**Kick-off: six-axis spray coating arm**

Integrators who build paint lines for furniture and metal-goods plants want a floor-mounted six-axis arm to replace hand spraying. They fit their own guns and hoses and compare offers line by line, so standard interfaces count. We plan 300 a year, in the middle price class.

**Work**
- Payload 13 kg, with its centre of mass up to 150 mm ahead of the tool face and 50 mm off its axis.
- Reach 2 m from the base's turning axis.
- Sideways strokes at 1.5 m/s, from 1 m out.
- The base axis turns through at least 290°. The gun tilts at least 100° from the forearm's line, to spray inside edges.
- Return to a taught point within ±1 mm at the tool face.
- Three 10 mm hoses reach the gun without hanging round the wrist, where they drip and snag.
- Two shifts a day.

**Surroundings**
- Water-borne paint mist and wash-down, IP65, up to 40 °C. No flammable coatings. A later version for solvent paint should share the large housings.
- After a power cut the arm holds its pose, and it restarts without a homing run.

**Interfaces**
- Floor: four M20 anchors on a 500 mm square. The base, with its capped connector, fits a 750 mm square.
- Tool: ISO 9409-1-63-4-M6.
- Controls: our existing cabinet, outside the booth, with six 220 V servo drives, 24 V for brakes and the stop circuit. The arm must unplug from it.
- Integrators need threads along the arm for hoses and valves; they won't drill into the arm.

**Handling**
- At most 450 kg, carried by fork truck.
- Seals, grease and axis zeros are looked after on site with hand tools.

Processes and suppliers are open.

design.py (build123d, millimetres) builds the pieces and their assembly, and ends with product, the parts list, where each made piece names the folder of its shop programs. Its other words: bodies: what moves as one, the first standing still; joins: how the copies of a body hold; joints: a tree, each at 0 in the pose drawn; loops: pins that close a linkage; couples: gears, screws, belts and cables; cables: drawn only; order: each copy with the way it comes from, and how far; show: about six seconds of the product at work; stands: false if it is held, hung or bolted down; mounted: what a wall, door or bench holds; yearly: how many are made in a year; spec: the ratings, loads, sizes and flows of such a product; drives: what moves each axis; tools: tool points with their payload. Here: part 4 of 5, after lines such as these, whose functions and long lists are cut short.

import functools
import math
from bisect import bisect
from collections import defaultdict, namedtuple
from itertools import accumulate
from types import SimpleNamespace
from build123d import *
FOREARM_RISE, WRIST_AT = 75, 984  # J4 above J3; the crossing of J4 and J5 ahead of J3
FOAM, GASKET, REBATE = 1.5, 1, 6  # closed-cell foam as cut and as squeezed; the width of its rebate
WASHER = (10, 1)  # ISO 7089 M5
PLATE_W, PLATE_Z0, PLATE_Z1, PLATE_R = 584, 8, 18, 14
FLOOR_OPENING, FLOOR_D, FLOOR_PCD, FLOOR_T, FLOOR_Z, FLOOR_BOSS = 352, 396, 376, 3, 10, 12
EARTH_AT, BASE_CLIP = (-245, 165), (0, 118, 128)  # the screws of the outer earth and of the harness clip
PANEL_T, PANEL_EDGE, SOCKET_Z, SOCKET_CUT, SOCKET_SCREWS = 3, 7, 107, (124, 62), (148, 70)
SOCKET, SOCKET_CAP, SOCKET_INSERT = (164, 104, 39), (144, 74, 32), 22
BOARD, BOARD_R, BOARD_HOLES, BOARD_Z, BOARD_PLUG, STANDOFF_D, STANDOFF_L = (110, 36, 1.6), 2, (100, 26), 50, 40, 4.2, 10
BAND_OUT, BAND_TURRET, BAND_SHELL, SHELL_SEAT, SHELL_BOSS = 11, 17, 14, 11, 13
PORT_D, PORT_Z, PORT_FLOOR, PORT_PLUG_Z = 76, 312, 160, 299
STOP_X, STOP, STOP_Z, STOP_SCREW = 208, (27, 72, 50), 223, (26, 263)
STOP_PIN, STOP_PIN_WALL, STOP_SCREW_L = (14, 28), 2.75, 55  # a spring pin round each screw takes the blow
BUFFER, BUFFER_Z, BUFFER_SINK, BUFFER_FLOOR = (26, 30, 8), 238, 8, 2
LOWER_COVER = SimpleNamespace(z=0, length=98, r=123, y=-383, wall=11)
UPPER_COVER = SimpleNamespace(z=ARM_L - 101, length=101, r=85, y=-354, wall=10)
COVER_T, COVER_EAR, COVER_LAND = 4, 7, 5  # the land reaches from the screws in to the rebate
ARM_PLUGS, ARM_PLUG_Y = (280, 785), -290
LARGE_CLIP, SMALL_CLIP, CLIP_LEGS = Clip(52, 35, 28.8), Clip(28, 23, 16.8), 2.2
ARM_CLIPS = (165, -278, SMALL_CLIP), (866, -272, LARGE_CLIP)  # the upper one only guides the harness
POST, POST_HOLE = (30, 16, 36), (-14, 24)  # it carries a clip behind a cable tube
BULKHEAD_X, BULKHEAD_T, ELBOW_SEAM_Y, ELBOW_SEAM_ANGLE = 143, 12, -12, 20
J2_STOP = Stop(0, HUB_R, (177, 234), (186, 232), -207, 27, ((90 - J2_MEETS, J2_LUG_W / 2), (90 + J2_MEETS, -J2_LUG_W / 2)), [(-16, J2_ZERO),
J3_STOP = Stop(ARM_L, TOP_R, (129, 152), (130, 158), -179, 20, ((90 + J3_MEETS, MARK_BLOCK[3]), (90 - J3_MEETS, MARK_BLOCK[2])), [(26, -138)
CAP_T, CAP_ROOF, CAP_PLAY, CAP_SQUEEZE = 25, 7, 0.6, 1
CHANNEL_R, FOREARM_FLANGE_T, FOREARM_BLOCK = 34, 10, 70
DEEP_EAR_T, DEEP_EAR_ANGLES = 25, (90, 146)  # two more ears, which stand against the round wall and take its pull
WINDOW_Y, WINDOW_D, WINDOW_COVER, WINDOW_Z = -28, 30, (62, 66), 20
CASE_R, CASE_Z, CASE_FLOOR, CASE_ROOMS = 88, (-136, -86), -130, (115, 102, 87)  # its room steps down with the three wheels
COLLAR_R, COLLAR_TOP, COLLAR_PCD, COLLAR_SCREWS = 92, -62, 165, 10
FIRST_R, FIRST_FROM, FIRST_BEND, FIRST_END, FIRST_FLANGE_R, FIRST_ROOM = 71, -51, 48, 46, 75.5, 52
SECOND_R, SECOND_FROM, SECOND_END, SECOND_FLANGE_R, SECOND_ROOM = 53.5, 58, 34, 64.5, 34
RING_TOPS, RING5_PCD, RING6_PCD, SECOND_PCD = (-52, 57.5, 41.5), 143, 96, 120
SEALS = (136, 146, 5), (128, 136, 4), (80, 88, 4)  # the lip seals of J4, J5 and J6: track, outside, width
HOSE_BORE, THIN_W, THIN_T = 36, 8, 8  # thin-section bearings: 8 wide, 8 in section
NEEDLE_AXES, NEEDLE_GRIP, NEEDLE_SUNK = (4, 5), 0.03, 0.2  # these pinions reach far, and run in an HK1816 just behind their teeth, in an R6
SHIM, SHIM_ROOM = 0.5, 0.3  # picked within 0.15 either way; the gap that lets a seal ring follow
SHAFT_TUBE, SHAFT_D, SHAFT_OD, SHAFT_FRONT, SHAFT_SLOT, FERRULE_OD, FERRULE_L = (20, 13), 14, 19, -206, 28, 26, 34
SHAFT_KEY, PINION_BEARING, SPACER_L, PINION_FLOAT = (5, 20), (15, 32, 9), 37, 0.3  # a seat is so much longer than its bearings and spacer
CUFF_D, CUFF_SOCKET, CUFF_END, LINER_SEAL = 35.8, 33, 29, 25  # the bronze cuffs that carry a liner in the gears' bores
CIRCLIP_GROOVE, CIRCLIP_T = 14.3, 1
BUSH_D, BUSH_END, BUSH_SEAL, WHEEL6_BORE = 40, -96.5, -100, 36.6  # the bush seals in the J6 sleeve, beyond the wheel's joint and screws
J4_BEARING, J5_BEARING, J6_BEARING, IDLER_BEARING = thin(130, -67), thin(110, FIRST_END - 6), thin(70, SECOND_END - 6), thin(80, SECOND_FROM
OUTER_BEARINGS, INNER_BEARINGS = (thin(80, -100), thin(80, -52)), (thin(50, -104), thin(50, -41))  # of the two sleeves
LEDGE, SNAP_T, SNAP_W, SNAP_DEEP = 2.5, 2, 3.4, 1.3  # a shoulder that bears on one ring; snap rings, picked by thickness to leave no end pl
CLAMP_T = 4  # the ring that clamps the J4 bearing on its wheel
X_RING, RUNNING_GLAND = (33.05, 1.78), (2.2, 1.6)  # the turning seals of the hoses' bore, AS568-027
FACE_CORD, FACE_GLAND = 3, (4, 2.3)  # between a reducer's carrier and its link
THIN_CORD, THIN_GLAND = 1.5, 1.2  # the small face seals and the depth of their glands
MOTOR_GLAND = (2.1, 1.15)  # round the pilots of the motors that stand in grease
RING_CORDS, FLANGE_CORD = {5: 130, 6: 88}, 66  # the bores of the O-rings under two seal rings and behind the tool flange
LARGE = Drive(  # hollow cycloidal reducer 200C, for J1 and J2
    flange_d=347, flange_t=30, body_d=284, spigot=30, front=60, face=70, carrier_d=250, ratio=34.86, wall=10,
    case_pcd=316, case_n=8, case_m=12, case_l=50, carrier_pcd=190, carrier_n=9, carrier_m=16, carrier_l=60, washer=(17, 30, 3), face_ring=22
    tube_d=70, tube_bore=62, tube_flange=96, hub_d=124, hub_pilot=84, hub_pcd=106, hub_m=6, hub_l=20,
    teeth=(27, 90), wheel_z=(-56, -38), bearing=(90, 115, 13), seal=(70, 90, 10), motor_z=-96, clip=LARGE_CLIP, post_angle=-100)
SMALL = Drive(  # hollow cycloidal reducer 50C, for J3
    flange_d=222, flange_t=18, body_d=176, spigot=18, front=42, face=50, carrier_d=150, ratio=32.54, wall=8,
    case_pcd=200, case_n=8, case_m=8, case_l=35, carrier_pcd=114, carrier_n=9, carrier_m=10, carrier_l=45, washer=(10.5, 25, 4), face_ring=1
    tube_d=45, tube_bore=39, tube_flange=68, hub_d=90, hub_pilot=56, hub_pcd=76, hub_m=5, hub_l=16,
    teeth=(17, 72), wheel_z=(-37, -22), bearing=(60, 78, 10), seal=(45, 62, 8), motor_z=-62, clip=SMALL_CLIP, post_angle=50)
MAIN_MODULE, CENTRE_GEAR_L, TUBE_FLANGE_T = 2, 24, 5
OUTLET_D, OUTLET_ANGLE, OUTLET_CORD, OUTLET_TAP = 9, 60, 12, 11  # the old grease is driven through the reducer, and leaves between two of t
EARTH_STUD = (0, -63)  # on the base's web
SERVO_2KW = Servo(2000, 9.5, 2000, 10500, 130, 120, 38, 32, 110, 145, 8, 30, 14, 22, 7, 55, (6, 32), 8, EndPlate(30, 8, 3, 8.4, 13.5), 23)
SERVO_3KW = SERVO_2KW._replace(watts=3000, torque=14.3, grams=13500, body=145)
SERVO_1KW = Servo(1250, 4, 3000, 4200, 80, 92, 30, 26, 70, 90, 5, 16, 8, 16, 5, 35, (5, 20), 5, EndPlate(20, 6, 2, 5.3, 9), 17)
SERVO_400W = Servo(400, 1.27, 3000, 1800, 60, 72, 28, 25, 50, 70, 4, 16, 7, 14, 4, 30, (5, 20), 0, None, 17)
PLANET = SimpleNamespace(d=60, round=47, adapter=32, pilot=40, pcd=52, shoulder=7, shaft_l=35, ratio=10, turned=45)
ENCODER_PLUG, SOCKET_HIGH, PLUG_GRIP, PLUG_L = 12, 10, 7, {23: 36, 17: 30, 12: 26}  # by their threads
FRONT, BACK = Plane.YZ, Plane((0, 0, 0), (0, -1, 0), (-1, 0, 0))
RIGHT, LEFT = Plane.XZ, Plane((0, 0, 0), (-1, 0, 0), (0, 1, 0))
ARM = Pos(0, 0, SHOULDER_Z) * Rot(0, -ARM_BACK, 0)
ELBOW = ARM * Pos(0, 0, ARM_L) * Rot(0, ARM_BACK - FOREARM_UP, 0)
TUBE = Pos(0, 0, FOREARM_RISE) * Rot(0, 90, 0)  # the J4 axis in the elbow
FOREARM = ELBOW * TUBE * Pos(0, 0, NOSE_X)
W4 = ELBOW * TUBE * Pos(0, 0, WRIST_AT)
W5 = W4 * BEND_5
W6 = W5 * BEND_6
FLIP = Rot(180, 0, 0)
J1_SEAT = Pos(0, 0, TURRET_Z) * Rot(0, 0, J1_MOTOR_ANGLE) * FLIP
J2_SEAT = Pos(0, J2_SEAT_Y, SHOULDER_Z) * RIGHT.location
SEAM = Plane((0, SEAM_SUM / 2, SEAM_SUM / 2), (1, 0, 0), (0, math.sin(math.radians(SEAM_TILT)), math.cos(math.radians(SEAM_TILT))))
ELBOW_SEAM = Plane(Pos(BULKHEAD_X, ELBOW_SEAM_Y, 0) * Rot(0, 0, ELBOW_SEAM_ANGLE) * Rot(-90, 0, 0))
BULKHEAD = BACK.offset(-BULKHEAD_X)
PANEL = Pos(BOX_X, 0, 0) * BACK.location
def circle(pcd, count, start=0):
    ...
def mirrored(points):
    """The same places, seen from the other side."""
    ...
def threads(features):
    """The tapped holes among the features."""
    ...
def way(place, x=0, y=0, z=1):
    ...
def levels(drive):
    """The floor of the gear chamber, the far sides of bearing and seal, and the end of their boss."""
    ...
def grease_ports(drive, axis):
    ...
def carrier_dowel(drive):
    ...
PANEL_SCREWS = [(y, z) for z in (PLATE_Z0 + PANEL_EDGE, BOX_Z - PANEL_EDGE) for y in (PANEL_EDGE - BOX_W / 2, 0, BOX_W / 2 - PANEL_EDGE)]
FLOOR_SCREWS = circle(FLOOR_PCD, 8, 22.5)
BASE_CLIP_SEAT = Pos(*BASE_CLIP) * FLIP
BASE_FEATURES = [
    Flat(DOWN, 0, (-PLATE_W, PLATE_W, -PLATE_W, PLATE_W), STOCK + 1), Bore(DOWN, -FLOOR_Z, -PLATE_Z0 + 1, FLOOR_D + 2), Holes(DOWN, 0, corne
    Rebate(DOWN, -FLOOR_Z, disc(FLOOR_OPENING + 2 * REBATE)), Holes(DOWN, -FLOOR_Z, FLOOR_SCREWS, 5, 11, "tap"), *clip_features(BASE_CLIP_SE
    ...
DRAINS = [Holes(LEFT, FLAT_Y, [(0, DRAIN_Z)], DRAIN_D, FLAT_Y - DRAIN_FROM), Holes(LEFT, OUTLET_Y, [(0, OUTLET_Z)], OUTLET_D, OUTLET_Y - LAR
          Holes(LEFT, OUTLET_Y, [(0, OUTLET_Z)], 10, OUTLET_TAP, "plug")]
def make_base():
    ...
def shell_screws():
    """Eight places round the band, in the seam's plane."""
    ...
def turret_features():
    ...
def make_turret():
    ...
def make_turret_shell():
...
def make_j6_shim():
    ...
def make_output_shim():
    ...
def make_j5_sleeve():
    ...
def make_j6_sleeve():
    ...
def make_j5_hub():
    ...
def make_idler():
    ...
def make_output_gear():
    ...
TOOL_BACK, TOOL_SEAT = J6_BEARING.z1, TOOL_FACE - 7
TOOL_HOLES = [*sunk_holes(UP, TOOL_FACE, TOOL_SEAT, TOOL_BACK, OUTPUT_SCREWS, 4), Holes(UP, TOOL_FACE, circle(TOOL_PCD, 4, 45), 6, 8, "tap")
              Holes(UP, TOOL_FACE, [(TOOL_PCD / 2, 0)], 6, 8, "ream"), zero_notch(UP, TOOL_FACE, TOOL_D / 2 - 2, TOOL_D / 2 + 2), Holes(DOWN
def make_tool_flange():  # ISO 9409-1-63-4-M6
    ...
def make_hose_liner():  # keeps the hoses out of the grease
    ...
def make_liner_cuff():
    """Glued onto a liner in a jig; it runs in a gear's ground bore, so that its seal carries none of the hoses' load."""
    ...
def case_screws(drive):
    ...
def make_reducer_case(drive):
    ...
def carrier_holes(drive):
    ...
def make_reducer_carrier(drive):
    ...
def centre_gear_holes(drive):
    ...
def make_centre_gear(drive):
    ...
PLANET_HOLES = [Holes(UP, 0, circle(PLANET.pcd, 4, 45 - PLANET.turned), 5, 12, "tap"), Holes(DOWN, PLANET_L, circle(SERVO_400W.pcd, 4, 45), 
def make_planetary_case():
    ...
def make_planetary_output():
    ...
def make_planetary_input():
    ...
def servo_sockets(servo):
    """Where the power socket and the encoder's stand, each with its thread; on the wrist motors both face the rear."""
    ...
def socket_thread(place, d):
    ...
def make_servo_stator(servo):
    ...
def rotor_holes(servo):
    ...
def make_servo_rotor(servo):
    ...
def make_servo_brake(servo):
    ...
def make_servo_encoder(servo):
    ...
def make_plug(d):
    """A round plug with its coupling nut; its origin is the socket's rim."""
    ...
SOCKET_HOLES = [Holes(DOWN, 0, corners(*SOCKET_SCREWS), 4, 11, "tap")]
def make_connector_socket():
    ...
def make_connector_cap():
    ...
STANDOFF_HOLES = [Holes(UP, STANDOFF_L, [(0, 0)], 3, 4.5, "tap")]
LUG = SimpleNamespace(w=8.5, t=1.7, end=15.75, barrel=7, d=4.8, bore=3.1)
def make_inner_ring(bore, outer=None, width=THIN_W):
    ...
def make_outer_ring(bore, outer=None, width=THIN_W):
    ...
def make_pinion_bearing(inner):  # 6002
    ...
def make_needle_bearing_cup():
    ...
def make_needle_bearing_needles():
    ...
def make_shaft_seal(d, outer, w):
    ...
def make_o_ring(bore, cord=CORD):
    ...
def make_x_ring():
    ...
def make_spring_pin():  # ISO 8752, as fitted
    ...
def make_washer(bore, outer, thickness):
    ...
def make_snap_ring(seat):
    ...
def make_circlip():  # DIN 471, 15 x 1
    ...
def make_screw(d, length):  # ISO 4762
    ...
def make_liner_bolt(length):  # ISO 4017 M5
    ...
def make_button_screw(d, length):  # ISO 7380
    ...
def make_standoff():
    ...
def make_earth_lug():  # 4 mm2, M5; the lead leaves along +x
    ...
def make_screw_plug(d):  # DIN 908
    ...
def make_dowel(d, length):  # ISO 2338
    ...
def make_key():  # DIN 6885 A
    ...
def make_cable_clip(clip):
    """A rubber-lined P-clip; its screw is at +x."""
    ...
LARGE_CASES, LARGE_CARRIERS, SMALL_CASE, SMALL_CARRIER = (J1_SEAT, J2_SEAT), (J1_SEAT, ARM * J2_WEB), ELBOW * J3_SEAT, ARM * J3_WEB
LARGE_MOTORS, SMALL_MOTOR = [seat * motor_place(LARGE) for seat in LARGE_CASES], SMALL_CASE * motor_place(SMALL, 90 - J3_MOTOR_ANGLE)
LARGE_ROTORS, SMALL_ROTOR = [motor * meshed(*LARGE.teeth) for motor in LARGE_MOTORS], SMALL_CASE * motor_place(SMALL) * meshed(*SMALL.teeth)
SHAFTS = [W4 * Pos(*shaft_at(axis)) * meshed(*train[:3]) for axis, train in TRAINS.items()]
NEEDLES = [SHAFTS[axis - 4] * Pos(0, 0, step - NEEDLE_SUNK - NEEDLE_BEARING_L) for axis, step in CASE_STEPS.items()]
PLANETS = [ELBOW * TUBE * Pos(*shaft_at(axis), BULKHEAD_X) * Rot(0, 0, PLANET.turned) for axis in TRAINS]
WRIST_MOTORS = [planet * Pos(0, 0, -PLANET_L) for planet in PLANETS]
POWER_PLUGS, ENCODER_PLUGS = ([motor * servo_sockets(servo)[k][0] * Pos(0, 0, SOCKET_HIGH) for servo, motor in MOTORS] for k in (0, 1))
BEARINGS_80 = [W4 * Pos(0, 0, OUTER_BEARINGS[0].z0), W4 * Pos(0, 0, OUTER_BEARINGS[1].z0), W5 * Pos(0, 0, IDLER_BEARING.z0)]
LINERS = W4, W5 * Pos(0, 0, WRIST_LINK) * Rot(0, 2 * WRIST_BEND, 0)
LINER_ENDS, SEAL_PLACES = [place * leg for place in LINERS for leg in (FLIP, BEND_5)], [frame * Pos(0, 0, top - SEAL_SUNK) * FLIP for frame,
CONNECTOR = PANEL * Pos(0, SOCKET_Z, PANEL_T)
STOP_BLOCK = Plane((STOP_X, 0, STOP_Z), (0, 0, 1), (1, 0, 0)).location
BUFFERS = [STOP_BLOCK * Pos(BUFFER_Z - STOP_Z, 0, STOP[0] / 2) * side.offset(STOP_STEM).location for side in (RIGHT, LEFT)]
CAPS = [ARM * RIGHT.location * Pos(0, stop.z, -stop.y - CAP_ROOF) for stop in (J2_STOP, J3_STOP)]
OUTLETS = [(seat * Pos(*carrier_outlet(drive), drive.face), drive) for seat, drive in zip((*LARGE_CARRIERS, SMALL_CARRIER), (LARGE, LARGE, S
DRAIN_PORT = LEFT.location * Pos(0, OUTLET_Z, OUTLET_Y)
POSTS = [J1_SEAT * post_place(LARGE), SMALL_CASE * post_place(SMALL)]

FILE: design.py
POST_CLIPS = [post * RIGHT.offset(POST[1] / 2).location * Pos(POST_HOLE[0] - drive.clip.reach, POST_HOLE[1]) for post, drive in zip(POSTS, (LARGE, SMALL))]
CLIPS_IN_ARM = [ARM * RIGHT.location * Pos(0, z, -y) * HALF_TURN for z, y, _ in ARM_CLIPS]
LARGE_CLIPS, SMALL_CLIPS = [BASE_CLIP_SEAT * Pos(-LARGE_CLIP.reach, 0), POST_CLIPS[0], CLIPS_IN_ARM[1]], [CLIPS_IN_ARM[0], POST_CLIPS[1]]
LUGS = [seat * Rot(0, 0, 90) for seat in (J1_SEAT * Pos(*EARTH_STUD, LARGE.face + LARGE.web), ARM * ARM_EARTH_SEAT)]
HOOD_SEAM = ELBOW * ELBOW_SEAM.location
LINER_SCREWS = [W4 * FIRST_LINER * LEFT.offset(FIRST_BOSS_Y).location, W5 * SECOND_LINER * LEFT.offset(SECOND_BOSS_Y).location]
COVERS = [ARM * RIGHT.offset(-cover.y).location for cover in (LOWER_COVER, UPPER_COVER)]
GREASE_PLUGS = [FRONT.location * Pos(0, PORT_PLUG_Z, PORT_FLOOR - 2), *[seat * port for seat, drive, axis in ((J1_SEAT, LARGE, 1), (J2_SEAT, LARGE, 2), (SMALL_CASE, SMALL, 3)) for port in grease_ports(drive, axis)],
                W4 * COLLAR_PLUG.offset(COLLAR_R - 2).location, W4 * FIRST_BOSS * RIGHT.offset(FIRST_BOSS_Y).location, W5 * SECOND_BOSS * RIGHT.offset(SECOND_BOSS_Y).location,
                *[outlet * Pos(0, 0, drive.web) for outlet, drive in OUTLETS[1:]]]
ARM_PORTS = [ARM * arm_plug_plane(z).offset(-2).location for z in ARM_PLUGS]


def seated(places, points, z, sense=1):
    """The places of screws whose heads bear at z; sense is -1 where they go in from below."""
    return [place * Pos(*p, z) * (Location() if sense > 0 else FLIP) for place in (places if isinstance(places, (list, tuple)) else [places]) for p in points]


if __name__ == "__main__":
    assembly = Compound(children=[
        Location() * make_base(),  # Base-1
        Pos(0, 0, FLOOR_Z + GASKET - FOAM) * make_floor_gasket(),  # Floor gasket-1
        Pos(0, 0, FLOOR_Z - FLOOR_T) * make_floor_plate(),  # Floor plate-1
        *[place * make_screw(5, 12) for place in seated(Location(), FLOOR_SCREWS, FLOOR_Z - FLOOR_T, -1)],  # Floor plate screw
        DRAIN_PORT * make_washer(10.2, 13.5, 1),  # Drain plug ring-1
        DRAIN_PORT * Pos(0, 0, 1) * make_screw_plug(10),  # Drain plug-1
        *[outlet * Pos(0, 0, THIN_GLAND / 2) * make_o_ring(OUTLET_CORD, THIN_CORD) for outlet, _ in OUTLETS],  # Outlet O-ring
        Pos(*EARTH_AT, PLATE_Z1) * make_washer(5.3, *WASHER),  # Earth washer-1
        *[place * make_screw(5, 10) for place in (Pos(*EARTH_AT, PLATE_Z1 + WASHER[1]), *[lug * Pos(0, 0, LUG.t) for lug in LUGS])],  # Earth screw
        *[place * make_earth_lug() for place in LUGS],  # Earth lug
        *[place * make_cable_clip(LARGE_CLIP) for place in LARGE_CLIPS],  # Large clip
        *[place * make_cable_clip(SMALL_CLIP) for place in SMALL_CLIPS],  # Small clip
        *[place * make_screw(6, 12) for clips, clip in ((LARGE_CLIPS, LARGE_CLIP), (SMALL_CLIPS, SMALL_CLIP)) for place in seated(clips, [(clip.reach, 0)], CLIP_LEGS)],  # Clip screw
        *[place * make_clip_post() for place in POSTS],  # Clip post
        *[place * Pos(0, 0, POST[2]) * make_screw(6, 45) for place in POSTS],  # Post screw
        PANEL * Pos(0, 0, -GASKET) * make_connector_gasket(),  # Connector gasket-1
        PANEL * make_connector_plate(),  # Connector plate-1
        *[place * make_screw(5, 12) for place in seated(PANEL, PANEL_SCREWS, PANEL_T)],  # Connector plate screw
        CONNECTOR * make_connector_socket(),  # Connector socket-1
        CONNECTOR * Pos(0, 0, SOCKET[2]) * make_connector_cap(),  # Connector cap-1
        *[place * make_screw(4, 12) for place in seated(PANEL, SOCKET_POINTS, 0, -1)],  # Socket screw
        *[place * make_standoff() for place in seated(PANEL, STANDOFF_POINTS, PANEL_T, -1)],  # Standoff
        PANEL * Pos(0, BOARD_Z, PANEL_T - STANDOFF_L) * FLIP * make_battery_board(),  # Battery board-1
        *[place * make_screw(3, 5) for place in seated(PANEL, STANDOFF_POINTS, PANEL_T - STANDOFF_L - BOARD[2], -1)],  # Board screw

        Location() * make_turret(),  # Turret-1
        SEAM.offset(-GASKET).location * make_shell_gasket(),  # Shell gasket-1
        Location() * make_turret_shell(),  # Turret shell-1
        *[place * make_screw(5, 20) for place in seated(SEAM.location, shell_screws(), SHELL_SEAT)],  # Shell screw
        STOP_BLOCK * make_stop_block(),  # Stop block-1
        *[place * make_spring_pin() for place in seated(STOP_BLOCK, STOP_POINTS, -STOP_PIN[1] / 2)],  # Stop pin
        *[place * make_screw(8, STOP_SCREW_L) for place in seated(STOP_BLOCK, STOP_POINTS, STOP[0])],  # Stop screw
        *[place * make_stop_buffer() for place in BUFFERS],  # Stop buffer
        *[place * Pos(0, 0, 0.85 * BUFFER_FLOOR) * make_button_screw(4, 10) for place in BUFFERS],  # Buffer screw

        *[seat * make_reducer_case(LARGE) for seat in LARGE_CASES],  # Large reducer case
        *[seat * make_reducer_carrier(LARGE) for seat in LARGE_CARRIERS],  # Large reducer carrier
        *[seat * make_centre_gear(LARGE) for seat in LARGE_CASES],  # Large centre gear
        *[seat * Pos(0, 0, -LARGE.spigot / 2) * make_o_ring(LARGE.body_d - 5, 3) for seat in LARGE_CASES],  # Large case O-ring
        *[place * make_screw(LARGE.case_m, LARGE.case_l) for place in seated(LARGE_CASES, case_screws(LARGE), LARGE.flange_t)],  # Large case screw
        *[seat * Pos(0, 0, LARGE.face - FACE_GLAND[1] / 2) * make_o_ring(LARGE.face_ring, FACE_CORD) for seat in LARGE_CARRIERS],  # Large carrier O-ring
        *[place * make_washer(*LARGE.washer) for place in seated(LARGE_CARRIERS, circle(LARGE.carrier_pcd, LARGE.carrier_n), LARGE.face + LARGE.web)],  # Large carrier washer
        *[place * make_screw(LARGE.carrier_m, LARGE.carrier_l) for place in seated(LARGE_CARRIERS, circle(LARGE.carrier_pcd, LARGE.carrier_n), LARGE.face + LARGE.web + LARGE.washer[2])],  # Large carrier screw
        *[seat * Pos(*carrier_dowel(LARGE), LARGE.face - 1.5 * LARGE.dowel) * make_dowel(LARGE.dowel, 26) for seat in LARGE_CARRIERS],  # Large carrier dowel
        *[seat * make_large_wheel() for seat in LARGE_CASES],  # Large wheel
        *[place * make_screw(LARGE.hub_m, LARGE.hub_l) for place in seated(LARGE_CASES, circle(LARGE.hub_pcd, 6), wheel_seat(LARGE), -1)],  # Large wheel screw
        *[seat * Pos(0, 0, levels(LARGE)[1]) * make_inner_ring(*LARGE.bearing) for seat in LARGE_CASES],  # Large wheel bearing inner ring
        *[seat * Pos(0, 0, levels(LARGE)[1]) * make_outer_ring(*LARGE.bearing) for seat in LARGE_CASES],  # Large wheel bearing outer ring
        *[seat * Pos(0, 0, levels(LARGE)[2]) * make_shaft_seal(*LARGE.seal) for seat in LARGE_CASES],  # Large shaft seal
        *[seat * make_large_cable_tube() for seat in LARGE_CARRIERS],  # Large cable tube
        *[seat * Pos(0, 0, LARGE.face - 10) * make_o_ring(LARGE.tube_d - 3) for seat in LARGE_CARRIERS],  # Large tube O-ring
        *[place * make_screw(4, 12) for place in seated(LARGE_CARRIERS, tube_screws(LARGE), LARGE.face + TUBE_FLANGE_T)],  # Large tube screw
        LARGE_MOTORS[0] * make_servo_stator(SERVO_2KW),  # J1 stator-1
        LARGE_ROTORS[0] * make_servo_rotor(SERVO_2KW),  # J1 rotor-1
        LARGE_MOTORS[0] * make_servo_brake(SERVO_2KW),  # J1 brake-1
        LARGE_MOTORS[0] * make_servo_encoder(SERVO_2KW),  # J1 encoder-1
        LARGE_MOTORS[1] * make_servo_stator(SERVO_3KW),  # J2 stator-1
        LARGE_ROTORS[1] * make_servo_rotor(SERVO_3KW),  # J2 rotor-1
        LARGE_MOTORS[1] * make_servo_brake(SERVO_3KW),  # J2 brake-1
        LARGE_MOTORS[1] * make_servo_encoder(SERVO_3KW),  # J2 encoder-1
        *[motor * Pos(0, 0, MOTOR_GLAND[1] / 2) * make_o_ring(SERVO_2KW.pilot, THIN_CORD) for motor in LARGE_MOTORS],  # Large motor O-ring
        *[place * make_screw(SERVO_2KW.screw, SERVO_2KW.screw_l) for place in seated(LARGE_MOTORS, circle(SERVO_2KW.pcd, 4, 45), -SERVO_2KW.flange, -1)],  # Large motor screw
        *[rotor * make_large_pinion() for rotor in LARGE_ROTORS],  # Large pinion
        *[rotor * Pos(0, 0, pinion_end(SERVO_2KW)) * make_large_pinion_washer() for rotor in LARGE_ROTORS],  # Large pinion washer
        *[rotor * Pos(0, 0, pinion_end(SERVO_2KW) + SERVO_2KW.plate.web) * make_screw(SERVO_2KW.end_screw, 20) for rotor in LARGE_ROTORS],  # Large pinion screw

        ARM * make_upper_arm(),  # Upper arm-1
        CAPS[0] * make_shoulder_buffer(),  # Shoulder buffer-1
        CAPS[1] * make_elbow_buffer(),  # Elbow buffer-1
        *[place * make_button_screw(6, 16) for cap, stop in zip(CAPS, (J2_STOP, J3_STOP)) for place in seated(cap, stop.screws, CAP_SQUEEZE, -1)],  # Arm buffer screw
        COVERS[0] * Pos(0, 0, -GASKET) * make_shoulder_gasket(),  # Shoulder gasket-1
        COVERS[0] * make_shoulder_cover(),  # Shoulder cover-1
        *[place * make_screw(6, 16) for place in seated(COVERS[0], cover_screws(LOWER_COVER), COVER_T)],  # Shoulder cover screw
        COVERS[1] * Pos(0, 0, -GASKET) * make_elbow_gasket(),  # Elbow gasket-1
        COVERS[1] * make_elbow_cover(),  # Elbow cover-1

        *[place * make_screw(6, 16) for place in seated(COVERS[1], cover_screws(UPPER_COVER), COVER_T)],  # Elbow cover screw
        *[place * make_washer(10.2, 13.5, 1) for place in ARM_PORTS],  # Purge plug ring
        *[place * Pos(0, 0, 1) * make_screw_plug(10) for place in ARM_PORTS],  # Purge plug

        SMALL_CASE * make_reducer_case(SMALL),  # Small reducer case-1
        SMALL_CARRIER * make_reducer_carrier(SMALL),  # Small reducer carrier-1
        SMALL_CASE * make_centre_gear(SMALL),  # Small centre gear-1
        SMALL_CASE * Pos(0, 0, -SMALL.spigot / 2) * make_o_ring(SMALL.body_d - 5, 3),  # Small case O-ring-1
        *[place * make_screw(SMALL.case_m, SMALL.case_l) for place in seated(SMALL_CASE, case_screws(SMALL), SMALL.flange_t)],  # Small case screw
        SMALL_CARRIER * Pos(0, 0, SMALL.face - FACE_GLAND[1] / 2) * make_o_ring(SMALL.face_ring, FACE_CORD),  # Small carrier O-ring-1
        *[place * make_washer(*SMALL.washer) for place in seated(SMALL_CARRIER, circle(SMALL.carrier_pcd, SMALL.carrier_n), SMALL.face + SMALL.web)],  # Small carrier washer
        *[place * make_screw(SMALL.carrier_m, SMALL.carrier_l) for place in seated(SMALL_CARRIER, circle(SMALL.carrier_pcd, SMALL.carrier_n), SMALL.face + SMALL.web + SMALL.washer[2])],  # Small carrier screw
        SMALL_CARRIER * Pos(*carrier_dowel(SMALL), SMALL.face - 1.5 * SMALL.dowel) * make_dowel(SMALL.dowel, 20),  # Small carrier dowel-1
        SMALL_CASE * make_small_wheel(),  # Small wheel-1
        *[place * make_screw(SMALL.hub_m, SMALL.hub_l) for place in seated(SMALL_CASE, circle(SMALL.hub_pcd, 6), wheel_seat(SMALL), -1)],  # Small wheel screw
        SMALL_CASE * Pos(0, 0, levels(SMALL)[1]) * make_inner_ring(*SMALL.bearing),  # Small wheel bearing inner ring-1
        SMALL_CASE * Pos(0, 0, levels(SMALL)[1]) * make_outer_ring(*SMALL.bearing),  # Small wheel bearing outer ring-1
        SMALL_CASE * Pos(0, 0, levels(SMALL)[2]) * make_shaft_seal(*SMALL.seal),  # Small shaft seal-1
        SMALL_CARRIER * make_small_cable_tube(),  # Small cable tube-1
        SMALL_CARRIER * Pos(0, 0, SMALL.face - 10) * make_o_ring(SMALL.tube_d - 3),  # Small tube O-ring-1
        *[place * make_screw(4, 12) for place in seated(SMALL_CARRIER, tube_screws(SMALL), SMALL.face + TUBE_FLANGE_T)],  # Small tube screw
        SMALL_MOTOR * make_servo_stator(SERVO_1KW),  # J3 stator-1
        SMALL_ROTOR * make_servo_rotor(SERVO_1KW),  # J3 rotor-1
        SMALL_MOTOR * make_servo_brake(SERVO_1KW),  # J3 brake-1
        SMALL_MOTOR * make_servo_encoder(SERVO_1KW),  # J3 encoder-1
        SMALL_MOTOR * Pos(0, 0, MOTOR_GLAND[1] / 2) * make_o_ring(SERVO_1KW.pilot, THIN_CORD),  # Small motor O-ring-1
        *[place * make_screw(SERVO_1KW.screw, SERVO_1KW.screw_l) for place in seated(SMALL_MOTOR, circle(SERVO_1KW.pcd, 4, 45), -SERVO_1KW.flange, -1)],  # Small motor screw
        SMALL_ROTOR * make_small_pinion(),  # Small pinion-1
        SMALL_ROTOR * Pos(0, 0, pinion_end(SERVO_1KW)) * make_small_pinion_washer(),  # Small pinion washer-1
        SMALL_ROTOR * Pos(0, 0, pinion_end(SERVO_1KW) + SERVO_1KW.plate.web) * make_screw(SERVO_1KW.end_screw, 16),  # Small pinion screw-1

        ELBOW * make_elbow_housing(),  # Elbow housing-1
        HOOD_SEAM * make_hood_gasket(),  # Hood gasket-1
        ELBOW * BULKHEAD.location * make_hood_front_gasket(),  # Hood front gasket-1
        *[place * make_washer(*HOOD_DOWEL) for place in seated(HOOD_SEAM, HOOD_SCREWS, -HOOD_DOWEL_DEEP)],  # Hood dowel
        ELBOW * make_motor_hood(),  # Motor hood-1
        *[place * make_screw(5, 25) for place in seated(HOOD_SEAM, HOOD_SCREWS, HOOD_SEAT)],  # Hood screw
        *[planet * make_planetary_case() for planet in PLANETS],  # Planetary case
        *[planet * make_planetary_input() for planet in PLANETS],  # Planetary input
        *[shaft * Pos(0, 0, BULKHEAD_X - WRIST_AT) * make_planetary_output() for shaft in SHAFTS],  # Planetary output
        *[place * make_screw(5, 20) for place in seated(ELBOW * TUBE, planet_screws(), BULKHEAD_X + BULKHEAD_T - 2)],  # Planetary screw
        *[motor * make_servo_stator(SERVO_400W) for motor in WRIST_MOTORS],  # Wrist stator
        *[motor * make_servo_rotor(SERVO_400W) for motor in WRIST_MOTORS],  # Wrist rotor
        *[motor * make_servo_brake(SERVO_400W) for motor in WRIST_MOTORS],  # Wrist brake
        *[motor * make_servo_encoder(SERVO_400W) for motor in WRIST_MOTORS],  # Wrist encoder
        *[place * make_screw(SERVO_400W.screw, SERVO_400W.screw_l) for place in seated(WRIST_MOTORS, circle(SERVO_400W.pcd, 4, 45), -SERVO_400W.flange, -1)],  # Wrist motor screw
        *[place * make_plug(SERVO_2KW.plug) for place in POWER_PLUGS[:2]],  # Large power plug
        *[place * make_plug(SERVO_1KW.plug) for place in POWER_PLUGS[2:]],  # Small power plug
        *[place * make_plug(ENCODER_PLUG) for place in ENCODER_PLUGS],  # Encoder plug

        FOREARM * make_forearm(),  # Forearm-1
        *[place * make_dowel(6, 16) for place in seated(FOREARM, FLANGE_DOWELS, -10)],  # Forearm dowel
        *[place * make_screw(6, 20) for place in seated(FOREARM, FLANGE_SCREWS, FOREARM_FLANGE_T)],  # Forearm screw
        *[place * make_screw(6, 35) for place in seated(FOREARM, DEEP_EAR_SCREWS, DEEP_EAR_T)],  # Long forearm screw
        FOREARM * Pos(0, 0, WINDOW_Z) * make_window_gasket(),  # Window gasket-1
        *[place * make_washer(5.3, *WASHER) for place in seated(FOREARM, WINDOW_SCREWS, WINDOW_Z)],  # Window washer
        FOREARM * Pos(0, 0, WINDOW_Z + GASKET) * make_window_cover(),  # Window cover-1
        *[place * make_screw(5, 16) for place in seated(FOREARM, WINDOW_SCREWS, WINDOW_Z + GASKET + COVER_T)],  # Window screw
        *[shaft * Pos(0, 0, SHAFT_Z[0]) * make_drive_shaft() for shaft in SHAFTS],  # Drive shaft
        *[shaft * Pos(0, 0, z) * make_shaft_ferrule() for shaft in SHAFTS for z in (SHAFT_Z[0], SHAFT_Z[1] - FERRULE_L)],  # Shaft ferrule
        SHAFTS[0] * make_j4_pinion(),  # J4 pinion-1
        SHAFTS[1] * make_j5_pinion(),  # J5 pinion-1
        SHAFTS[2] * make_j6_pinion(),  # J6 pinion-1
        *[shaft * FRONT.location * Pos(0, PINION_KEY_Z, PINION_KEYWAY.floor) * Rot(0, 0, 90) * make_key() for shaft in SHAFTS],  # Pinion key
        *[SHAFTS[axis - 4] * Pos(0, 0, z) * make_pinion_bearing(True) for axis, z in PINION_BEARINGS],  # Pinion bearing inner ring
        *[SHAFTS[axis - 4] * Pos(0, 0, z) * make_pinion_bearing(False) for axis, z in PINION_BEARINGS],  # Pinion bearing outer ring
        *[SHAFTS[axis - 4] * Pos(0, 0, back + PINION_BEARING[2]) * make_bearing_spacer() for axis, back in PINION_BACK.items()],  # Bearing spacer
        *[SHAFTS[axis - 4] * Pos(0, 0, back - CIRCLIP_T) * make_circlip() for axis, back in PINION_BACK.items()],  # Pinion circlip
        *[place * make_needle_bearing_cup() for place in NEEDLES],  # Needle bearing cup
        *[place * make_needle_bearing_needles() for place in NEEDLES],  # Needle bearing needles

        W4 * make_gear_case(),  # Gear case-1
        *[place * make_dowel(6, 16) for place in seated(W4, CASE_DOWELS, CASE_Z[0] - 10)],  # Gear case dowel
        *[place * make_screw(6, 25) for place in seated(W4, CASE_POINTS, CASE_SEAT)],  # Gear case screw
        W4 * make_entry_bush(),  # Entry bush-1
        W4 * Pos(0, 0, BUSH_SEAL) * make_x_ring(),  # Bush X-ring-1
        W4 * make_wrist_collar(),  # Wrist collar-1
        W4 * Pos(0, 0, J4_BEARING.z0) * make_inner_ring(2 * J4_BEARING.r),  # J4 bearing inner ring-1
        W4 * Pos(0, 0, J4_BEARING.z0) * make_outer_ring(2 * J4_BEARING.r),  # J4 bearing outer ring-1
        W4 * make_j4_seal_ring(),  # J4 seal ring-1
        SEAL_PLACES[0] * make_shaft_seal(*SEALS[0]),  # J4 lip seal-1
        *[place * make_screw(5, 16) for place in seated(W4, RING4_SHORT, RING4_SEAT)],  # Short collar screw
        *[place * make_screw(5, 40) for place in seated(W4, RING4_LONG, RING4_SEAT)],  # Long collar screw

        W4 * make_first_housing(),  # First housing-1
        W4 * make_j4_wheel(),  # J4 wheel-1
        W4 * Pos(0, 0, J4_BEARING.z0 - CLAMP_T) * make_j4_clamp_ring(),  # J4 clamp ring-1
        *[place * make_screw(4, 30) for place in seated(W4, WHEEL4_SCREWS, J4_BEARING.z0 - CLAMP_T, -1)],  # J4 wheel screw
        W4 * Pos(*WHEEL4_DOWEL[0], FIRST_FROM - 4) * make_dowel(4, 12),  # J4 wheel dowel-1
        W4 * make_j5_sleeve(),  # J5 sleeve-1
        W4 * Pos(0, 0, OUTER_BEARINGS[0].z1) * make_j5_spacer(),  # J5 spacer-1
        W4 * make_j5_wheel(),  # J5 wheel-1
        *[place * make_screw(3, 16) for place in seated(W4, WHEEL5_SCREWS, WHEEL_SEATS[5], -1)],  # J5 wheel screw
        *[place * make_inner_ring(2 * IDLER_BEARING.r) for place in BEARINGS_80],  # Middle bearing inner ring
        *[place * make_outer_ring(2 * IDLER_BEARING.r) for place in BEARINGS_80],  # Middle bearing outer ring
        W4 * make_j6_sleeve(),  # J6 sleeve-1
        W4 * Pos(0, 0, INNER_BEARINGS[0].z1) * make_j6_spacer(),  # J6 spacer-1
        W4 * make_j6_wheel(),  # J6 wheel-1
        *[place * make_screw(3, 16) for place in seated(W4, WHEEL6_SCREWS, WHEEL_SEATS[6], -1)],  # J6 wheel screw
        *[place * make_dowel(3 + DOWEL_GRIP, 12) for dowels, end in ((WHEEL5_DOWELS, SLEEVE_ENDS[5]), (WHEEL6_DOWELS, SLEEVE_ENDS[6])) for place in seated(W4, mirrored(dowels), end + DOWEL_DEEP[0], -1)],  # Sleeve dowel
        *[W4 * Pos(0, 0, seat.z0) * make_inner_ring(2 * seat.r) for seat in INNER_BEARINGS],  # Sleeve bearing inner ring
        *[W4 * Pos(0, 0, seat.z0) * make_outer_ring(2 * seat.r) for seat in INNER_BEARINGS],  # Sleeve bearing outer ring
        *[place * make_hose_liner() for place in LINERS],  # Hose liner
        *[end * make_liner_cuff() for end in LINER_ENDS],  # Liner cuff
        *[end * Pos(0, 0, LINER_SEAL) * make_x_ring() for end in LINER_ENDS],  # Liner X-ring
        *[place * make_washer(5.2, 9, 1) for place in LINER_SCREWS],  # Liner screw ring
        LINER_SCREWS[0] * Pos(0, 0, 1) * make_liner_bolt(50),  # First liner screw-1
        LINER_SCREWS[1] * Pos(0, 0, 1) * make_liner_bolt(30),  # Second liner screw-1

        W5 * make_j5_hub(),  # J5 hub-1
        W5 * Pos(0, 0, J5_BEARING.z0) * make_inner_ring(2 * J5_BEARING.r),  # J5 bearing inner ring-1
        W5 * Pos(0, 0, J5_BEARING.z0) * make_outer_ring(2 * J5_BEARING.r),  # J5 bearing outer ring-1
        W5 * Pos(0, 0, J5_BEARING.z0 - SNAP_T) * make_snap_ring(J5_BEARING),  # Hub retaining ring-1
        W5 * Pos(0, 0, J5_BEARING.z0 - SHIM) * make_j5_shim(),  # J5 shim-1
        W5 * Pos(0, 0, RING_FACES[1] - THIN_GLAND / 2) * make_o_ring(RING_CORDS[5], THIN_CORD),  # J5 O-ring-1
        W5 * make_j5_seal_ring(),  # J5 seal ring-1
        SEAL_PLACES[1] * make_shaft_seal(*SEALS[1]),  # J5 lip seal-1
        *[place * make_button_screw(3, 18) for place in seated(W5, RING5_SCREWS, RING_TOPS[1])],  # J5 ring screw
        W5 * make_second_housing(),  # Second housing-1
        *[place * make_dowel(4, 10) for place in seated(W5, SECOND_DOWELS, SECOND_FROM - 5)],  # Second housing dowel
        *[place * make_screw(4, 10) for place in seated(W5, SECOND_POINTS, SECOND_FROM + 5)],  # Second housing screw
        W5 * make_idler(),  # Idler-1
        *[W5 * Pos(0, 0, z) * make_j6_shim() for z in (IDLER_BEARING.z0 - SHIM, IDLER_BEARING.z1)],  # J6 shim
        W5 * Pos(0, 0, IDLER_BEARING.z0 - SNAP_T) * make_snap_ring(IDLER_BEARING),  # Idler retaining ring-1

        W6 * make_output_gear(),  # Output gear-1
        W6 * Pos(0, 0, J6_BEARING.z0 - SHIM) * make_output_shim(),  # Output shim-1
        W6 * Pos(0, 0, J6_BEARING.z0) * make_inner_ring(2 * J6_BEARING.r),  # J6 bearing inner ring-1
        W6 * Pos(0, 0, J6_BEARING.z0) * make_outer_ring(2 * J6_BEARING.r),  # J6 bearing outer ring-1
        W6 * Pos(0, 0, RING_FACES[2] - THIN_GLAND / 2) * make_o_ring(RING_CORDS[6], THIN_CORD),  # J6 O-ring-1
        W6 * make_j6_seal_ring(),  # J6 seal ring-1
        SEAL_PLACES[2] * make_shaft_seal(*SEALS[2]),  # J6 lip seal-1
        *[place * make_screw(3, 16) for place in seated(W6, RING6_SCREWS, RING_TOPS[2])],  # J6 ring screw
        W6 * Pos(0, 0, TOOL_BACK - THIN_GLAND / 2) * make_o_ring(FLANGE_CORD, THIN_CORD),  # Flange O-ring-1
        W6 * make_tool_flange(),  # Tool flange-1
        W6 * Pos(*OUTPUT_DOWEL[0], OUTPUT_END - 6) * make_dowel(4, 12),  # Tool flange dowel-1
        *[place * make_screw(4, 12) for place in seated(W6, OUTPUT_SCREWS, TOOL_SEAT)],  # Tool flange screw
        *[place * make_washer(8.2, 11.5, 1) for place in GREASE_PLUGS],  # Grease plug ring
        *[place * Pos(0, 0, 1) * make_screw_plug(8) for place in GREASE_PLUGS],  # Grease plug
    ])


# ---------------------------------------------------------------- pieces
RED, BLACK, STEEL = "#d81512 paint", "#232325 paint", "ground steel"
IRON, CAST_ALU, BAR_ALU, SHEET_ALU, GEAR_STEEL = "ductile iron", "aluminium A356", "aluminium 6061-T6", "aluminium 5052-H32", "case-hardening steel 16MnCr5"


def made(name, material, finish, features=()):
    return {name: {"folder": name.lower().replace(" ", "_"), "material": material, "finish": finish, **({"threads": threads(features)} if threads(features) else {})}}


def bought(name, sold_as, material, finish, grams, **more):
    return {name: {"bought": sold_as, "material": material, "finish": finish, "grams": round(grams, 1), **more}}


def standard(sold_as, *names):
    return {name: {"bought": sold_as} for name in names}


def stainless(sold_as, *names):
    return {name: {"bought": f"{sold_as} A2", "finish": "stainless steel"} for name in names}


def reducer(size, drive, model, grams):
    sold_as = f"hollow cycloidal reducer {model}, ratio {drive.ratio}, with main bearings"
    return {**bought(f"{size} reducer case", sold_as, "bearing steel", "blackened steel", 0.33 * grams),
            **bought(f"{size} reducer carrier", sold_as, "bearing steel", STEEL, 0.63 * grams, threads=threads(carrier_holes(drive))),
            **bought(f"{size} centre gear", sold_as, "bearing steel", STEEL, 0.04 * grams, threads=threads(centre_gear_holes(drive)))}


def motor(name, servo):
    sold_as = f"AC servo motor 220 V {servo.watts} W, {servo.torque} N m at {servo.rpm} rpm, {servo.frame} frame, with shaft seal, 24 V brake and absolute encoder"
    sockets, on_stator = [socket_thread(*s) for s in servo_sockets(servo)], int(servo is not SERVO_400W)
    return {**bought(f"{name} stator", sold_as, "steel and copper", "black paint", 0.6 * servo.grams, threads=sockets[:on_stator]),
            **bought(f"{name} rotor", sold_as, "steel", STEEL, 0.22 * servo.grams, threads=threads(rotor_holes(servo))),
            **bought(f"{name} brake", sold_as, "steel", "dark grey paint", 0.15 * servo.grams), **bought(f"{name} encoder", sold_as, "plastic", "black plastic", 0.03 * servo.grams, threads=sockets[on_stator:])}


def bearing(name, bore, outer=None, width=THIN_W, kind="four-point"):
    outer = outer or bore + 2 * THIN_T
    grams = 0.0032 * math.pi * (outer**2 - bore**2) / 4 * width
    return {ring: entry for side in ("inner", "outer") for ring, entry in bought(f"{name} {side} ring", f"thin section bearing {bore:g} x {outer:g} x {width}, {kind}", "bearing steel", STEEL, grams).items()}


def lip_seal(name, d, outer, w):
    return bought(name, f"slim rotary shaft seal {d} x {outer} x {w}, FKM", "rubber", "black rubber", 0.002 * math.pi * (outer**2 - d**2) / 4 * w)


def plug(name, d, poles, grams):
    return bought(name, f"keyed round plug M{d}, {poles}", "nickel-plated brass", "nickel", grams, threads=[{"male": False, "d": d, "pitch": 1, "from": [0, 0, -PLUG_GRIP], "to": [0, 0, 0]}])


def screw_plug(name, d, grams):
    return {**bought(name, f"screw plug DIN908 M{d}x1, steel, hexagon socket {d // 2}", "mild steel S235", "zinc steel", grams, threads=[{"male": True, "d": d, "pitch": 1, "from": [0, 0, -1.5], "to": [0, 0, -8]}]),
            **bought(f"{name} ring", f"sealing ring DIN7603 A {d} x {d + 3.5} x 1, copper", "copper", "copper", 0.5)}


PINION_BEARING_TYPE = "ball bearing 6002-2RS, 15 x 32 x 9, with contact seals on both sides"  # they keep the wrist's grease out of the forearm
NEEDLE_TYPE = "drawn cup needle bearing HK1816, 18 x 24 x 16"
PLANETARY = f"planetary gearbox {PLANET.d} frame, ratio {PLANET.ratio}"
HEAVY_CONNECTOR = "heavy-duty connector socket 500 V, 6 contacts 40 A, 66 contacts 16 A and earth, with its gasket and protective cap"
pieces = {
    **made("Base", IRON, BLACK, BASE_FEATURES + DRAINS), **made("Turret", IRON, RED, turret_features()), **made("Turret shell", CAST_ALU, RED), **made("Upper arm", CAST_ALU, RED, ARM_FEATURES),
    **made("Elbow housing", CAST_ALU, RED, elbow_features()), **made("Motor hood", CAST_ALU, RED), **made("Forearm", CAST_ALU, RED, FOREARM_FEATURES),
    **made("First housing", CAST_ALU, RED, FIRST_FEATURES), **made("Second housing", CAST_ALU, RED, SECOND_FEATURES),
    **made("Floor plate", "mild steel S235", BLACK), **made("Connector plate", SHEET_ALU, BLACK), **made("Shoulder cover", SHEET_ALU, BLACK), **made("Elbow cover", SHEET_ALU, BLACK), **made("Window cover", SHEET_ALU, RED),
    **{name: entry for cover in ("Floor", "Connector", "Shell", "Shoulder", "Elbow", "Hood", "Hood front", "Window") for name, entry in made(f"{cover} gasket", "foam", "black rubber").items()},  # closed-cell, self-adhesive
    **made("Battery board", "FR4", "green plastic"), **made("Stop block", "steel C45", "blackened steel", STOP_FEATURES), **made("Stop buffer", "rubber NR", "#5c3716 rubber"), **made("Clip post", BAR_ALU, "aluminium", POST_FEATURES),
    **made("Large wheel", GEAR_STEEL, STEEL), **made("Small wheel", GEAR_STEEL, STEEL), **made("Large pinion", GEAR_STEEL, STEEL), **made("Small pinion", GEAR_STEEL, STEEL),
    **made("Large pinion washer", "alloy steel 42CrMo4", "blackened steel"), **made("Small pinion washer", "alloy steel 42CrMo4", "blackened steel"),
    **made("Shoulder buffer", "TPU", "#d81512 rubber"), **made("Elbow buffer", "TPU", "#d81512 rubber"),
    **made("Large cable tube", "steel C45", STEEL), **made("Small cable tube", "steel C45", STEEL),
    **made("Drive shaft", "structural steel S355", "blackened steel"), **made("Shaft ferrule", "steel C45", "blackened steel"), **made("Bearing spacer", "steel C45", "steel"),
    **made("J4 pinion", GEAR_STEEL, STEEL), **made("J5 pinion", GEAR_STEEL, STEEL), **made("J6 pinion", GEAR_STEEL, STEEL),
    **made("Gear case", BAR_ALU, RED, GEAR_CASE_FEATURES), **made("Wrist collar", BAR_ALU, RED, COLLAR_FEATURES), **made("Entry bush", BAR_ALU, "anodised aluminium"), **made("Hose liner", "PA12", "black plastic"),
    **made("Liner cuff", "phosphor bronze", "bronze"), **made("J4 clamp ring", "steel C45", "steel"), **made("J5 spacer", "steel C45", STEEL), **made("J6 spacer", "steel C45", STEEL),
    **made("J5 shim", "spring steel", "steel"), **made("J6 shim", "spring steel", "steel"), **made("Output shim", "spring steel", "steel"),
    **made("J4 seal ring", BAR_ALU, BLACK), **made("J5 seal ring", BAR_ALU, BLACK), **made("J6 seal ring", BAR_ALU, BLACK),
    **made("J4 wheel", GEAR_STEEL, STEEL), **made("J5 wheel", GEAR_STEEL, STEEL), **made("J6 wheel", GEAR_STEEL, STEEL),

    **made("J5 sleeve", GEAR_STEEL, STEEL, OUTER_SLEEVE_HOLES), **made("J6 sleeve", GEAR_STEEL, STEEL, INNER_SLEEVE_HOLES), **made("J5 hub", GEAR_STEEL, STEEL, HUB_HOLES),
    **made("Idler", GEAR_STEEL, STEEL), **made("Output gear", GEAR_STEEL, STEEL, OUTPUT_HOLES), **made("Tool flange", "steel C45", "blackened steel", TOOL_HOLES),

    **reducer("Large", LARGE, "200C", 52000), **reducer("Small", SMALL, "50C", 14500), **motor("J1", SERVO_2KW), **motor("J2", SERVO_3KW), **motor("J3", SERVO_1KW), **motor("Wrist", SERVO_400W),
    **bought("Planetary case", PLANETARY, "steel", "aluminium", 750, threads=threads(PLANET_HOLES)), **bought("Planetary input", PLANETARY, "steel", STEEL, 150), **bought("Planetary output", PLANETARY, "steel", STEEL, 250),
    **bearing("Large wheel bearing", *LARGE.bearing, "radial"), **bearing("Small wheel bearing", *SMALL.bearing, "radial"), **bearing("J4 bearing", 2 * J4_BEARING.r), **bearing("J5 bearing", 2 * J5_BEARING.r),
    **bearing("J6 bearing", 2 * J6_BEARING.r), **bearing("Middle bearing", 2 * IDLER_BEARING.r), **bearing("Sleeve bearing", 2 * INNER_BEARINGS[0].r),
    **{name: entry for side in ("inner", "outer") for name, entry in bought(f"Pinion bearing {side} ring", PINION_BEARING_TYPE, "bearing steel", STEEL, 15).items()},
    **bought("Needle bearing cup", NEEDLE_TYPE, "case-hardened sheet steel", "bright steel", 9.9), **bought("Needle bearing needles", NEEDLE_TYPE, "bearing steel 100Cr6 needles in a steel cage", "bright steel", 8.1),
    **bought("Large shaft seal", "rotary shaft seal 70 x 90 x 10, type A, nbr", "rubber", "black rubber", 55.3), **bought("Small shaft seal", "rotary shaft seal 45 x 62 x 8, type A, nbr", "rubber", "black rubber", 25.1),
    **standard("ORING 279x3", "Large case O-ring"), **standard("ORING 171x3", "Small case O-ring"), **standard("ORING 67x2", "Large tube O-ring"), **standard("ORING 42x2", "Small tube O-ring"),
    **standard("ORING 110x1.5", "Large motor O-ring"), **standard("ORING 70x1.5", "Small motor O-ring"),
    **standard("ORING 224x3", "Large carrier O-ring"), **standard("ORING 134x3", "Small carrier O-ring"), **standard("ORING 12x1.5", "Outlet O-ring"),
    **standard("ORING 130x1.5", "J5 O-ring"), **standard("ORING 88x1.5", "J6 O-ring"), **standard("ORING 66x1.5", "Flange O-ring"),
    **lip_seal("J4 lip seal", *SEALS[0]), **lip_seal("J5 lip seal", *SEALS[1]), **lip_seal("J6 lip seal", *SEALS[2]),
    **{name: entry for place in ("Bush", "Liner") for name, entry in bought(f"{place} X-ring", "X-ring seal {} x {}, FKM".format(*X_RING), "rubber", "black rubber", 0.5).items()},
    **bought("Connector socket", HEAVY_CONNECTOR, "die-cast aluminium", BLACK, 1100, threads=threads(SOCKET_HOLES)), **bought("Connector cap", HEAVY_CONNECTOR, "die-cast aluminium", BLACK, 260),
    **plug("Large power plug", SERVO_2KW.plug, "6 poles 30 A", 90), **plug("Small power plug", SERVO_1KW.plug, "7 poles 14 A", 50), **plug("Encoder plug", ENCODER_PLUG, "8 poles 2 A", 20),
    **screw_plug("Grease plug", 8, 5.1), **screw_plug("Purge plug", 10, 7.3), **screw_plug("Drain plug", 10, 7.3), **bought("Liner screw ring", "sealing ring DIN7603 A 5 x 9 x 1, copper", "copper", "copper", 0.4),
    **bought("Large clip", f"cushioned cable clamp for a {LARGE_CLIP.d} mm bundle, M6", "zinc steel", "zinc steel", 32), **bought("Small clip", f"cushioned cable clamp for a {SMALL_CLIP.d} mm bundle, M6", "zinc steel", "zinc steel", 19.7),
    **bought("Earth lug", "bare ring terminal 4 mm2, M5", "copper, tinned", "tin", 1.5), **bought("Sleeve dowel", "hardened dowel pin 3 m6 x 12, steel, ISO 8734", "hardened steel, 60 HRC", STEEL, 0.7),
    **bought("Pinion key", "parallel key DIN6885 A 5 x 5 x 20, steel C45", "steel C45", "steel", 3.7),
    **bought("Pinion circlip", "shaft circlip DIN 471 15 x 1, groove 14.3 x 1.1", "spring steel", "blackened spring steel", 0.7, flexible=True),
    **bought("Hub retaining ring", "flat-wire snap ring (circlip) for shaft 110, section 3.4 x 2", "spring steel", "blackened spring steel", 18, flexible=True),
    **bought("Idler retaining ring", "flat-wire snap ring (circlip) for shaft 80, section 3.4 x 2", "spring steel", "blackened spring steel", 13, flexible=True),
    **standard("ISO2338 10x26", "Large carrier dowel"), **standard("ISO2338 8x20", "Small carrier dowel"), **standard("ISO2338 6x16", "Forearm dowel", "Gear case dowel"), **standard("ISO2338 4x12", "J4 wheel dowel", "Tool flange dowel"),
    **standard("ISO2338 4x10", "Second housing dowel"), **bought("Hood dowel", "hollow dowel 7 x 5.3 x 9, stainless steel", "stainless steel 304", "stainless steel", 1.2),
    **bought("Stop pin", "slotted spring pin ISO 8752 14 x 28, heavy duty, 144.7 kN", "spring steel", "blackened spring steel", 20),
    **bought("Standoff", "knurled press-in spacer for sheet, 4.2 x 10, with blind M3 thread, steel", "zinc steel", "zinc steel", 0.9, threads=threads(STANDOFF_HOLES)),
    **bought("Large carrier washer", "hardened washer ISO 7089 M16, 17 x 30 x 3, 300 HV", "steel C45", "zinc steel", 11.3),
    **bought("Small carrier washer", "hardened heavy washer DIN 7349 M10, 10.5 x 25 x 4, 300 HV", "steel C45", "zinc steel", 12.7),
    # Every screw goes in with a threadlocker, which also seals those in through holes. M16 is tightened to 180 N m and M10 to 70 N m: their washers put 135 and 100 MPa on the arm's aluminium.
    **stainless("ISO7089 M5", "Earth washer", "Window washer"), **stainless("ISO7380 M4x10", "Buffer screw"), **stainless("ISO7380 M6x16", "Arm buffer screw"), **stainless("ISO7380 M3x18", "J5 ring screw"),
    **stainless("ISO4017 M5x50", "First liner screw"), **stainless("ISO4017 M5x30", "Second liner screw"),
    **stainless("ISO4762 M3x5", "Board screw"), **stainless("ISO4762 M3x16", "J6 ring screw"), **stainless("ISO4762 M4x10", "Second housing screw"),
    **stainless("ISO4762 M4x12", "Socket screw", "Large tube screw", "Small tube screw", "Tool flange screw"), **stainless("ISO4762 M5x10", "Earth screw"),
    **stainless("ISO4762 M5x12", "Floor plate screw", "Connector plate screw"), **stainless("ISO4762 M5x16", "Short collar screw", "Window screw"), **stainless("ISO4762 M5x20", "Shell screw", "Planetary screw"),
    **stainless("ISO4762 M5x25", "Hood screw"), **stainless("ISO4762 M5x40", "Long collar screw"), **stainless("ISO4762 M6x12", "Clip screw"), **stainless("ISO4762 M6x16", "Shoulder cover screw", "Elbow cover screw"),
    **stainless("ISO4762 M6x20", "Forearm screw"), **stainless("ISO4762 M6x35", "Long forearm screw"), **stainless("ISO4762 M6x45", "Post screw"), "Stop screw": {"bought": "ISO4762 M8x55 12.9", "finish": "zinc flake steel"},
    **standard("ISO4762 M3x16", "J5 wheel screw", "J6 wheel screw"), **standard("ISO4762 M4x16", "Wrist motor screw"), **standard("ISO4762 M4x30", "J4 wheel screw"),
    **standard("ISO4762 M5x16", "Small wheel screw", "Small motor screw"), **standard("ISO4762 M6x20", "Large wheel screw"), **standard("ISO4762 M6x25", "Gear case screw"),
    **standard("ISO4762 M5x16 12.9", "Small pinion screw"), **standard("ISO4762 M8x20 12.9", "Large pinion screw"), **standard("ISO4762 M8x30", "Large motor screw"),
    "Small case screw": {"bought": "ISO4762 M8x35 12.9", "finish": "zinc flake steel"}, "Large case screw": {"bought": "ISO4762 M12x50 12.9", "finish": "zinc flake steel"},
    **standard("ISO4762 M10x45 12.9", "Small carrier screw"), **standard("ISO4762 M16x60 12.9", "Large carrier screw")}

# ---------------------------------------------------------------- order of assembly; each step also says which body its copies move with
bodies, joins = defaultdict(list, base=[]), []


def copies(name, count=1, n=1):
    """The nth set of so many."""
    return [f"{name}-{k}" for k in range((n - 1) * count + 1, n * count + 1)]


def move(place, sense=1):
    return way(place, z=sense)


def put(body, names, come=None, travel=40, pressed=None, glued=None):
    """pressed, glued: the copy that they are joined to in that way."""
    bodies[body] += names
    joins.extend([name, other, kind] for name in names for other, kind in ((pressed, "press"), (glued, "glue")) if other)
    return {"put": names, **({"from": come, "travel": travel} if come else {})}


def together(*steps):
    """The parts of one bought unit."""
    return {**steps[0], "put": [name for step in steps for name in step["put"]]}


def put_bearing(name, n, inner, outer, come, travel=40, shaft=None):
    """inner, outer: the body of each ring. The inner one is pressed onto the shaft; the outer one slides into its seat, between shoulders."""
    return together(put(inner, [f"{name} inner ring-{n}"], come, travel, shaft), put(outer, [f"{name} outer ring-{n}"]))


def group(name, steps, come, travel):
    return [{"group": name, "steps": steps}, {"put": [f"@{name}"], "from": come, "travel": travel}]


def put_motor(name, n, body, rotor, come=None, travel=40):
    return together(put(body, [f"{name} {part}-{n}" for part in ("stator", "brake", "encoder")], come, travel), put(rotor, [f"{name} rotor-{n}"]))


def plug_in(axis, body):
    power = f"Large power plug-{axis}" if axis < 3 else f"Small power plug-{axis - 2}"
    return [put(body, [power], move(POWER_PLUGS[axis - 1]), 12), put(body, [f"Encoder plug-{axis}"], move(ENCODER_PLUGS[axis - 1]), 12)]


def grease_plug(n, body):
    return [put(body, [f"{name}-{n}"], move(GREASE_PLUGS[n - 1]), 15) for name in ("Grease plug ring", "Grease plug")]


def fit_drive(axis, size, n, drive, seat, housing, near, far):
    """Reducer, cable tube and motor of one main axis, into the housing on the near body."""
    out, back, gear, rotor = move(seat), move(seat, -1), f"J{axis} gear", f"J{axis} rotor"
    of = lambda name, count=1: copies(f"{size} {name}", count, n)
    # The centre gear comes loose with its reducer. It stands on the anvil while the bearing is pressed onto the wheel, over the screws' heads, and only then goes into mesh.
    wheel = [put(gear, of("centre gear")), put(gear, of("wheel"), back), put(gear, of("wheel screw", 6), back), put_bearing(f"{size} wheel bearing", n, gear, near, back, shaft=of("wheel")[0])]
    return [put(near, of("shaft seal"), out, 120, housing),
            *group(f"J{axis} reducer", [together(put(near, of("reducer case")), put(far, of("reducer carrier"))), put(near, of("case O-ring"), back),
                                        put(far, of("carrier dowel"), out, 30, of("reducer carrier")[0]), *group(f"J{axis} centre gear", wheel, back, 40)], out, 130),
            put(near, of("case screw", drive.case_n), out, 60), *group(f"J{axis} tube", [put(far, of("cable tube")), put(far, of("tube O-ring"), back, 160)], out, 180), put(far, of("tube screw", 4), out),
            put(far, of("carrier O-ring"), out, 20),
            *group(f"J{axis} motor", [put_motor(f"J{axis}", 1, near, rotor), put(near, of("motor O-ring"), out, 60),
                                      put(rotor, of("pinion"), out, 60), put(rotor, of("pinion washer"), out), put(rotor, of("pinion screw"), out)], back, 330),
            put(near, of("motor screw", 4), back), *grease_plug(2 * axis - 1, near), *grease_plug(2 * axis, near)]


def fit_wrist_drive(n):
    axis, back = n + 3, move(W4, -1)
    return [*group(f"J{axis} drive", [together(put("elbow", copies("Planetary case", 1, n)), put(f"J{axis} rotor", copies("Planetary input", 1, n)), put(f"J{axis} shaft", copies("Planetary output", 1, n))),
                                      put_motor("Wrist", n, "elbow", f"J{axis} rotor", back), put("elbow", copies("Wrist motor screw", 4, n), back)], back, 60),
            put("elbow", copies("Planetary screw", 4, n), move(W4), 70)]


def pinion_steps(n, come=None):
    """A pinion with its ball bearings, and the tube that is bonded to it in a jig, which sets their length."""
    axis, ahead, back = n + 3, move(W4), move(W4, -1)
    body, tube, pinion = f"J{axis} shaft", f"Drive shaft-{n}", f"J{axis} pinion-1"
    *front, rear = [put_bearing("Pinion bearing", k, body, "elbow", back, 110, pinion) for k, (of, _) in enumerate(PINION_BEARINGS, 1) if of == axis]
    shaft = [put(body, [tube]), put(body, [f"Shaft ferrule-{2 * n - 1}"], back, glued=tube), put(body, [f"Shaft ferrule-{2 * n}"], ahead, glued=tube)]
    joins.append([tube, pinion, "glue"])
    return [put(body, [pinion], come, 160), *front, put(body, copies("Bearing spacer", 1, n), back, 90), rear, put(body, copies("Pinion circlip", 1, n), back, 50),
            put(body, copies("Pinion key", 1, n), way(SHAFTS[n - 1], 1, 0, 0), 15), *group(f"J{axis} drive shaft", shaft, back, 40)]


def fit_shafts():
    """The J6 shaft goes in alone, those of J4 and J5 with the gear case: the forearm's bores lead each bell mouth onto its planetary's stub, and a turn of the pinion finds the key."""
    ahead, back = move(W4), move(W4, -1)
    case = [put("elbow", ["Gear case-1"]), put("elbow", ["Entry bush-1"], back, 50, "Gear case-1"), put("elbow", ["Bush X-ring-1"], ahead)]
    for n, axis in enumerate(NEEDLE_AXES, 1):
        case += [together(put("elbow", [f"Needle bearing cup-{n}"], ahead, 50, "Gear case-1"), put(f"J{axis} shaft", [f"Needle bearing needles-{n}"])), *pinion_steps(n, ahead)]
    return [*group("J6 pinion shaft", pinion_steps(3), ahead, 720), put("elbow", copies("Gear case dowel", 2), ahead, 20, "Forearm-1"), *group("gear case", case, ahead, 720),
            put("elbow", copies("Gear case screw", len(CASE_POINTS)), ahead, 65)]


def wrist_gears():
    """The three nested wheels, with the sleeves of J5 and J6."""
    ahead, back = move(W4), move(W4, -1)
    journal = [put("first housing", ["J4 wheel-1"]), put_bearing("J4 bearing", 1, "first housing", "elbow", back, 50, "J4 wheel-1")]
    inner = [put("J6 sleeve", ["J6 sleeve-1"]), put_bearing("Sleeve bearing", 2, "J6 sleeve", "J5 sleeve", back, 90, "J6 sleeve-1"), put("J6 sleeve", ["J6 spacer-1"], back, 90)]
    return [put("J5 sleeve", ["J5 sleeve-1"]), put_bearing("Middle bearing", 2, "J5 sleeve", "first housing", back, 70, "J5 sleeve-1"), put("J5 sleeve", ["J5 spacer-1"], back, 70),
            *group("J4 journal", journal, back, 70), put_bearing("Middle bearing", 1, "J5 sleeve", "first housing", back, shaft="J5 sleeve-1"), *group("inner sleeve", inner, ahead, 100),
            put_bearing("Sleeve bearing", 1, "J6 sleeve", "J5 sleeve", back, shaft="J6 sleeve-1"),
            *[step for n, axis in enumerate(("J5", "J6"), 1) for step in (put(f"{axis} sleeve", copies("Sleeve dowel", 2, n), back, 15, f"{axis} sleeve-1"),
                                                                          put(f"{axis} wheel", [f"{axis} wheel-1"], back), put(f"{axis} sleeve", copies(f"{axis} wheel screw", 8), back))]]


def liner(n, body, place):
    ends = [step for k in (2 * n - 1, 2 * n) for step in (put(body, [f"Liner cuff-{k}"], move(LINER_ENDS[k - 1]), 12, glued=f"Hose liner-{n}"), put(body, [f"Liner X-ring-{k}"], move(LINER_ENDS[k - 1]), 12))]
    return group(f"liner {n}", [put(body, [f"Hose liner-{n}"]), *ends], move(place, -1), 120)
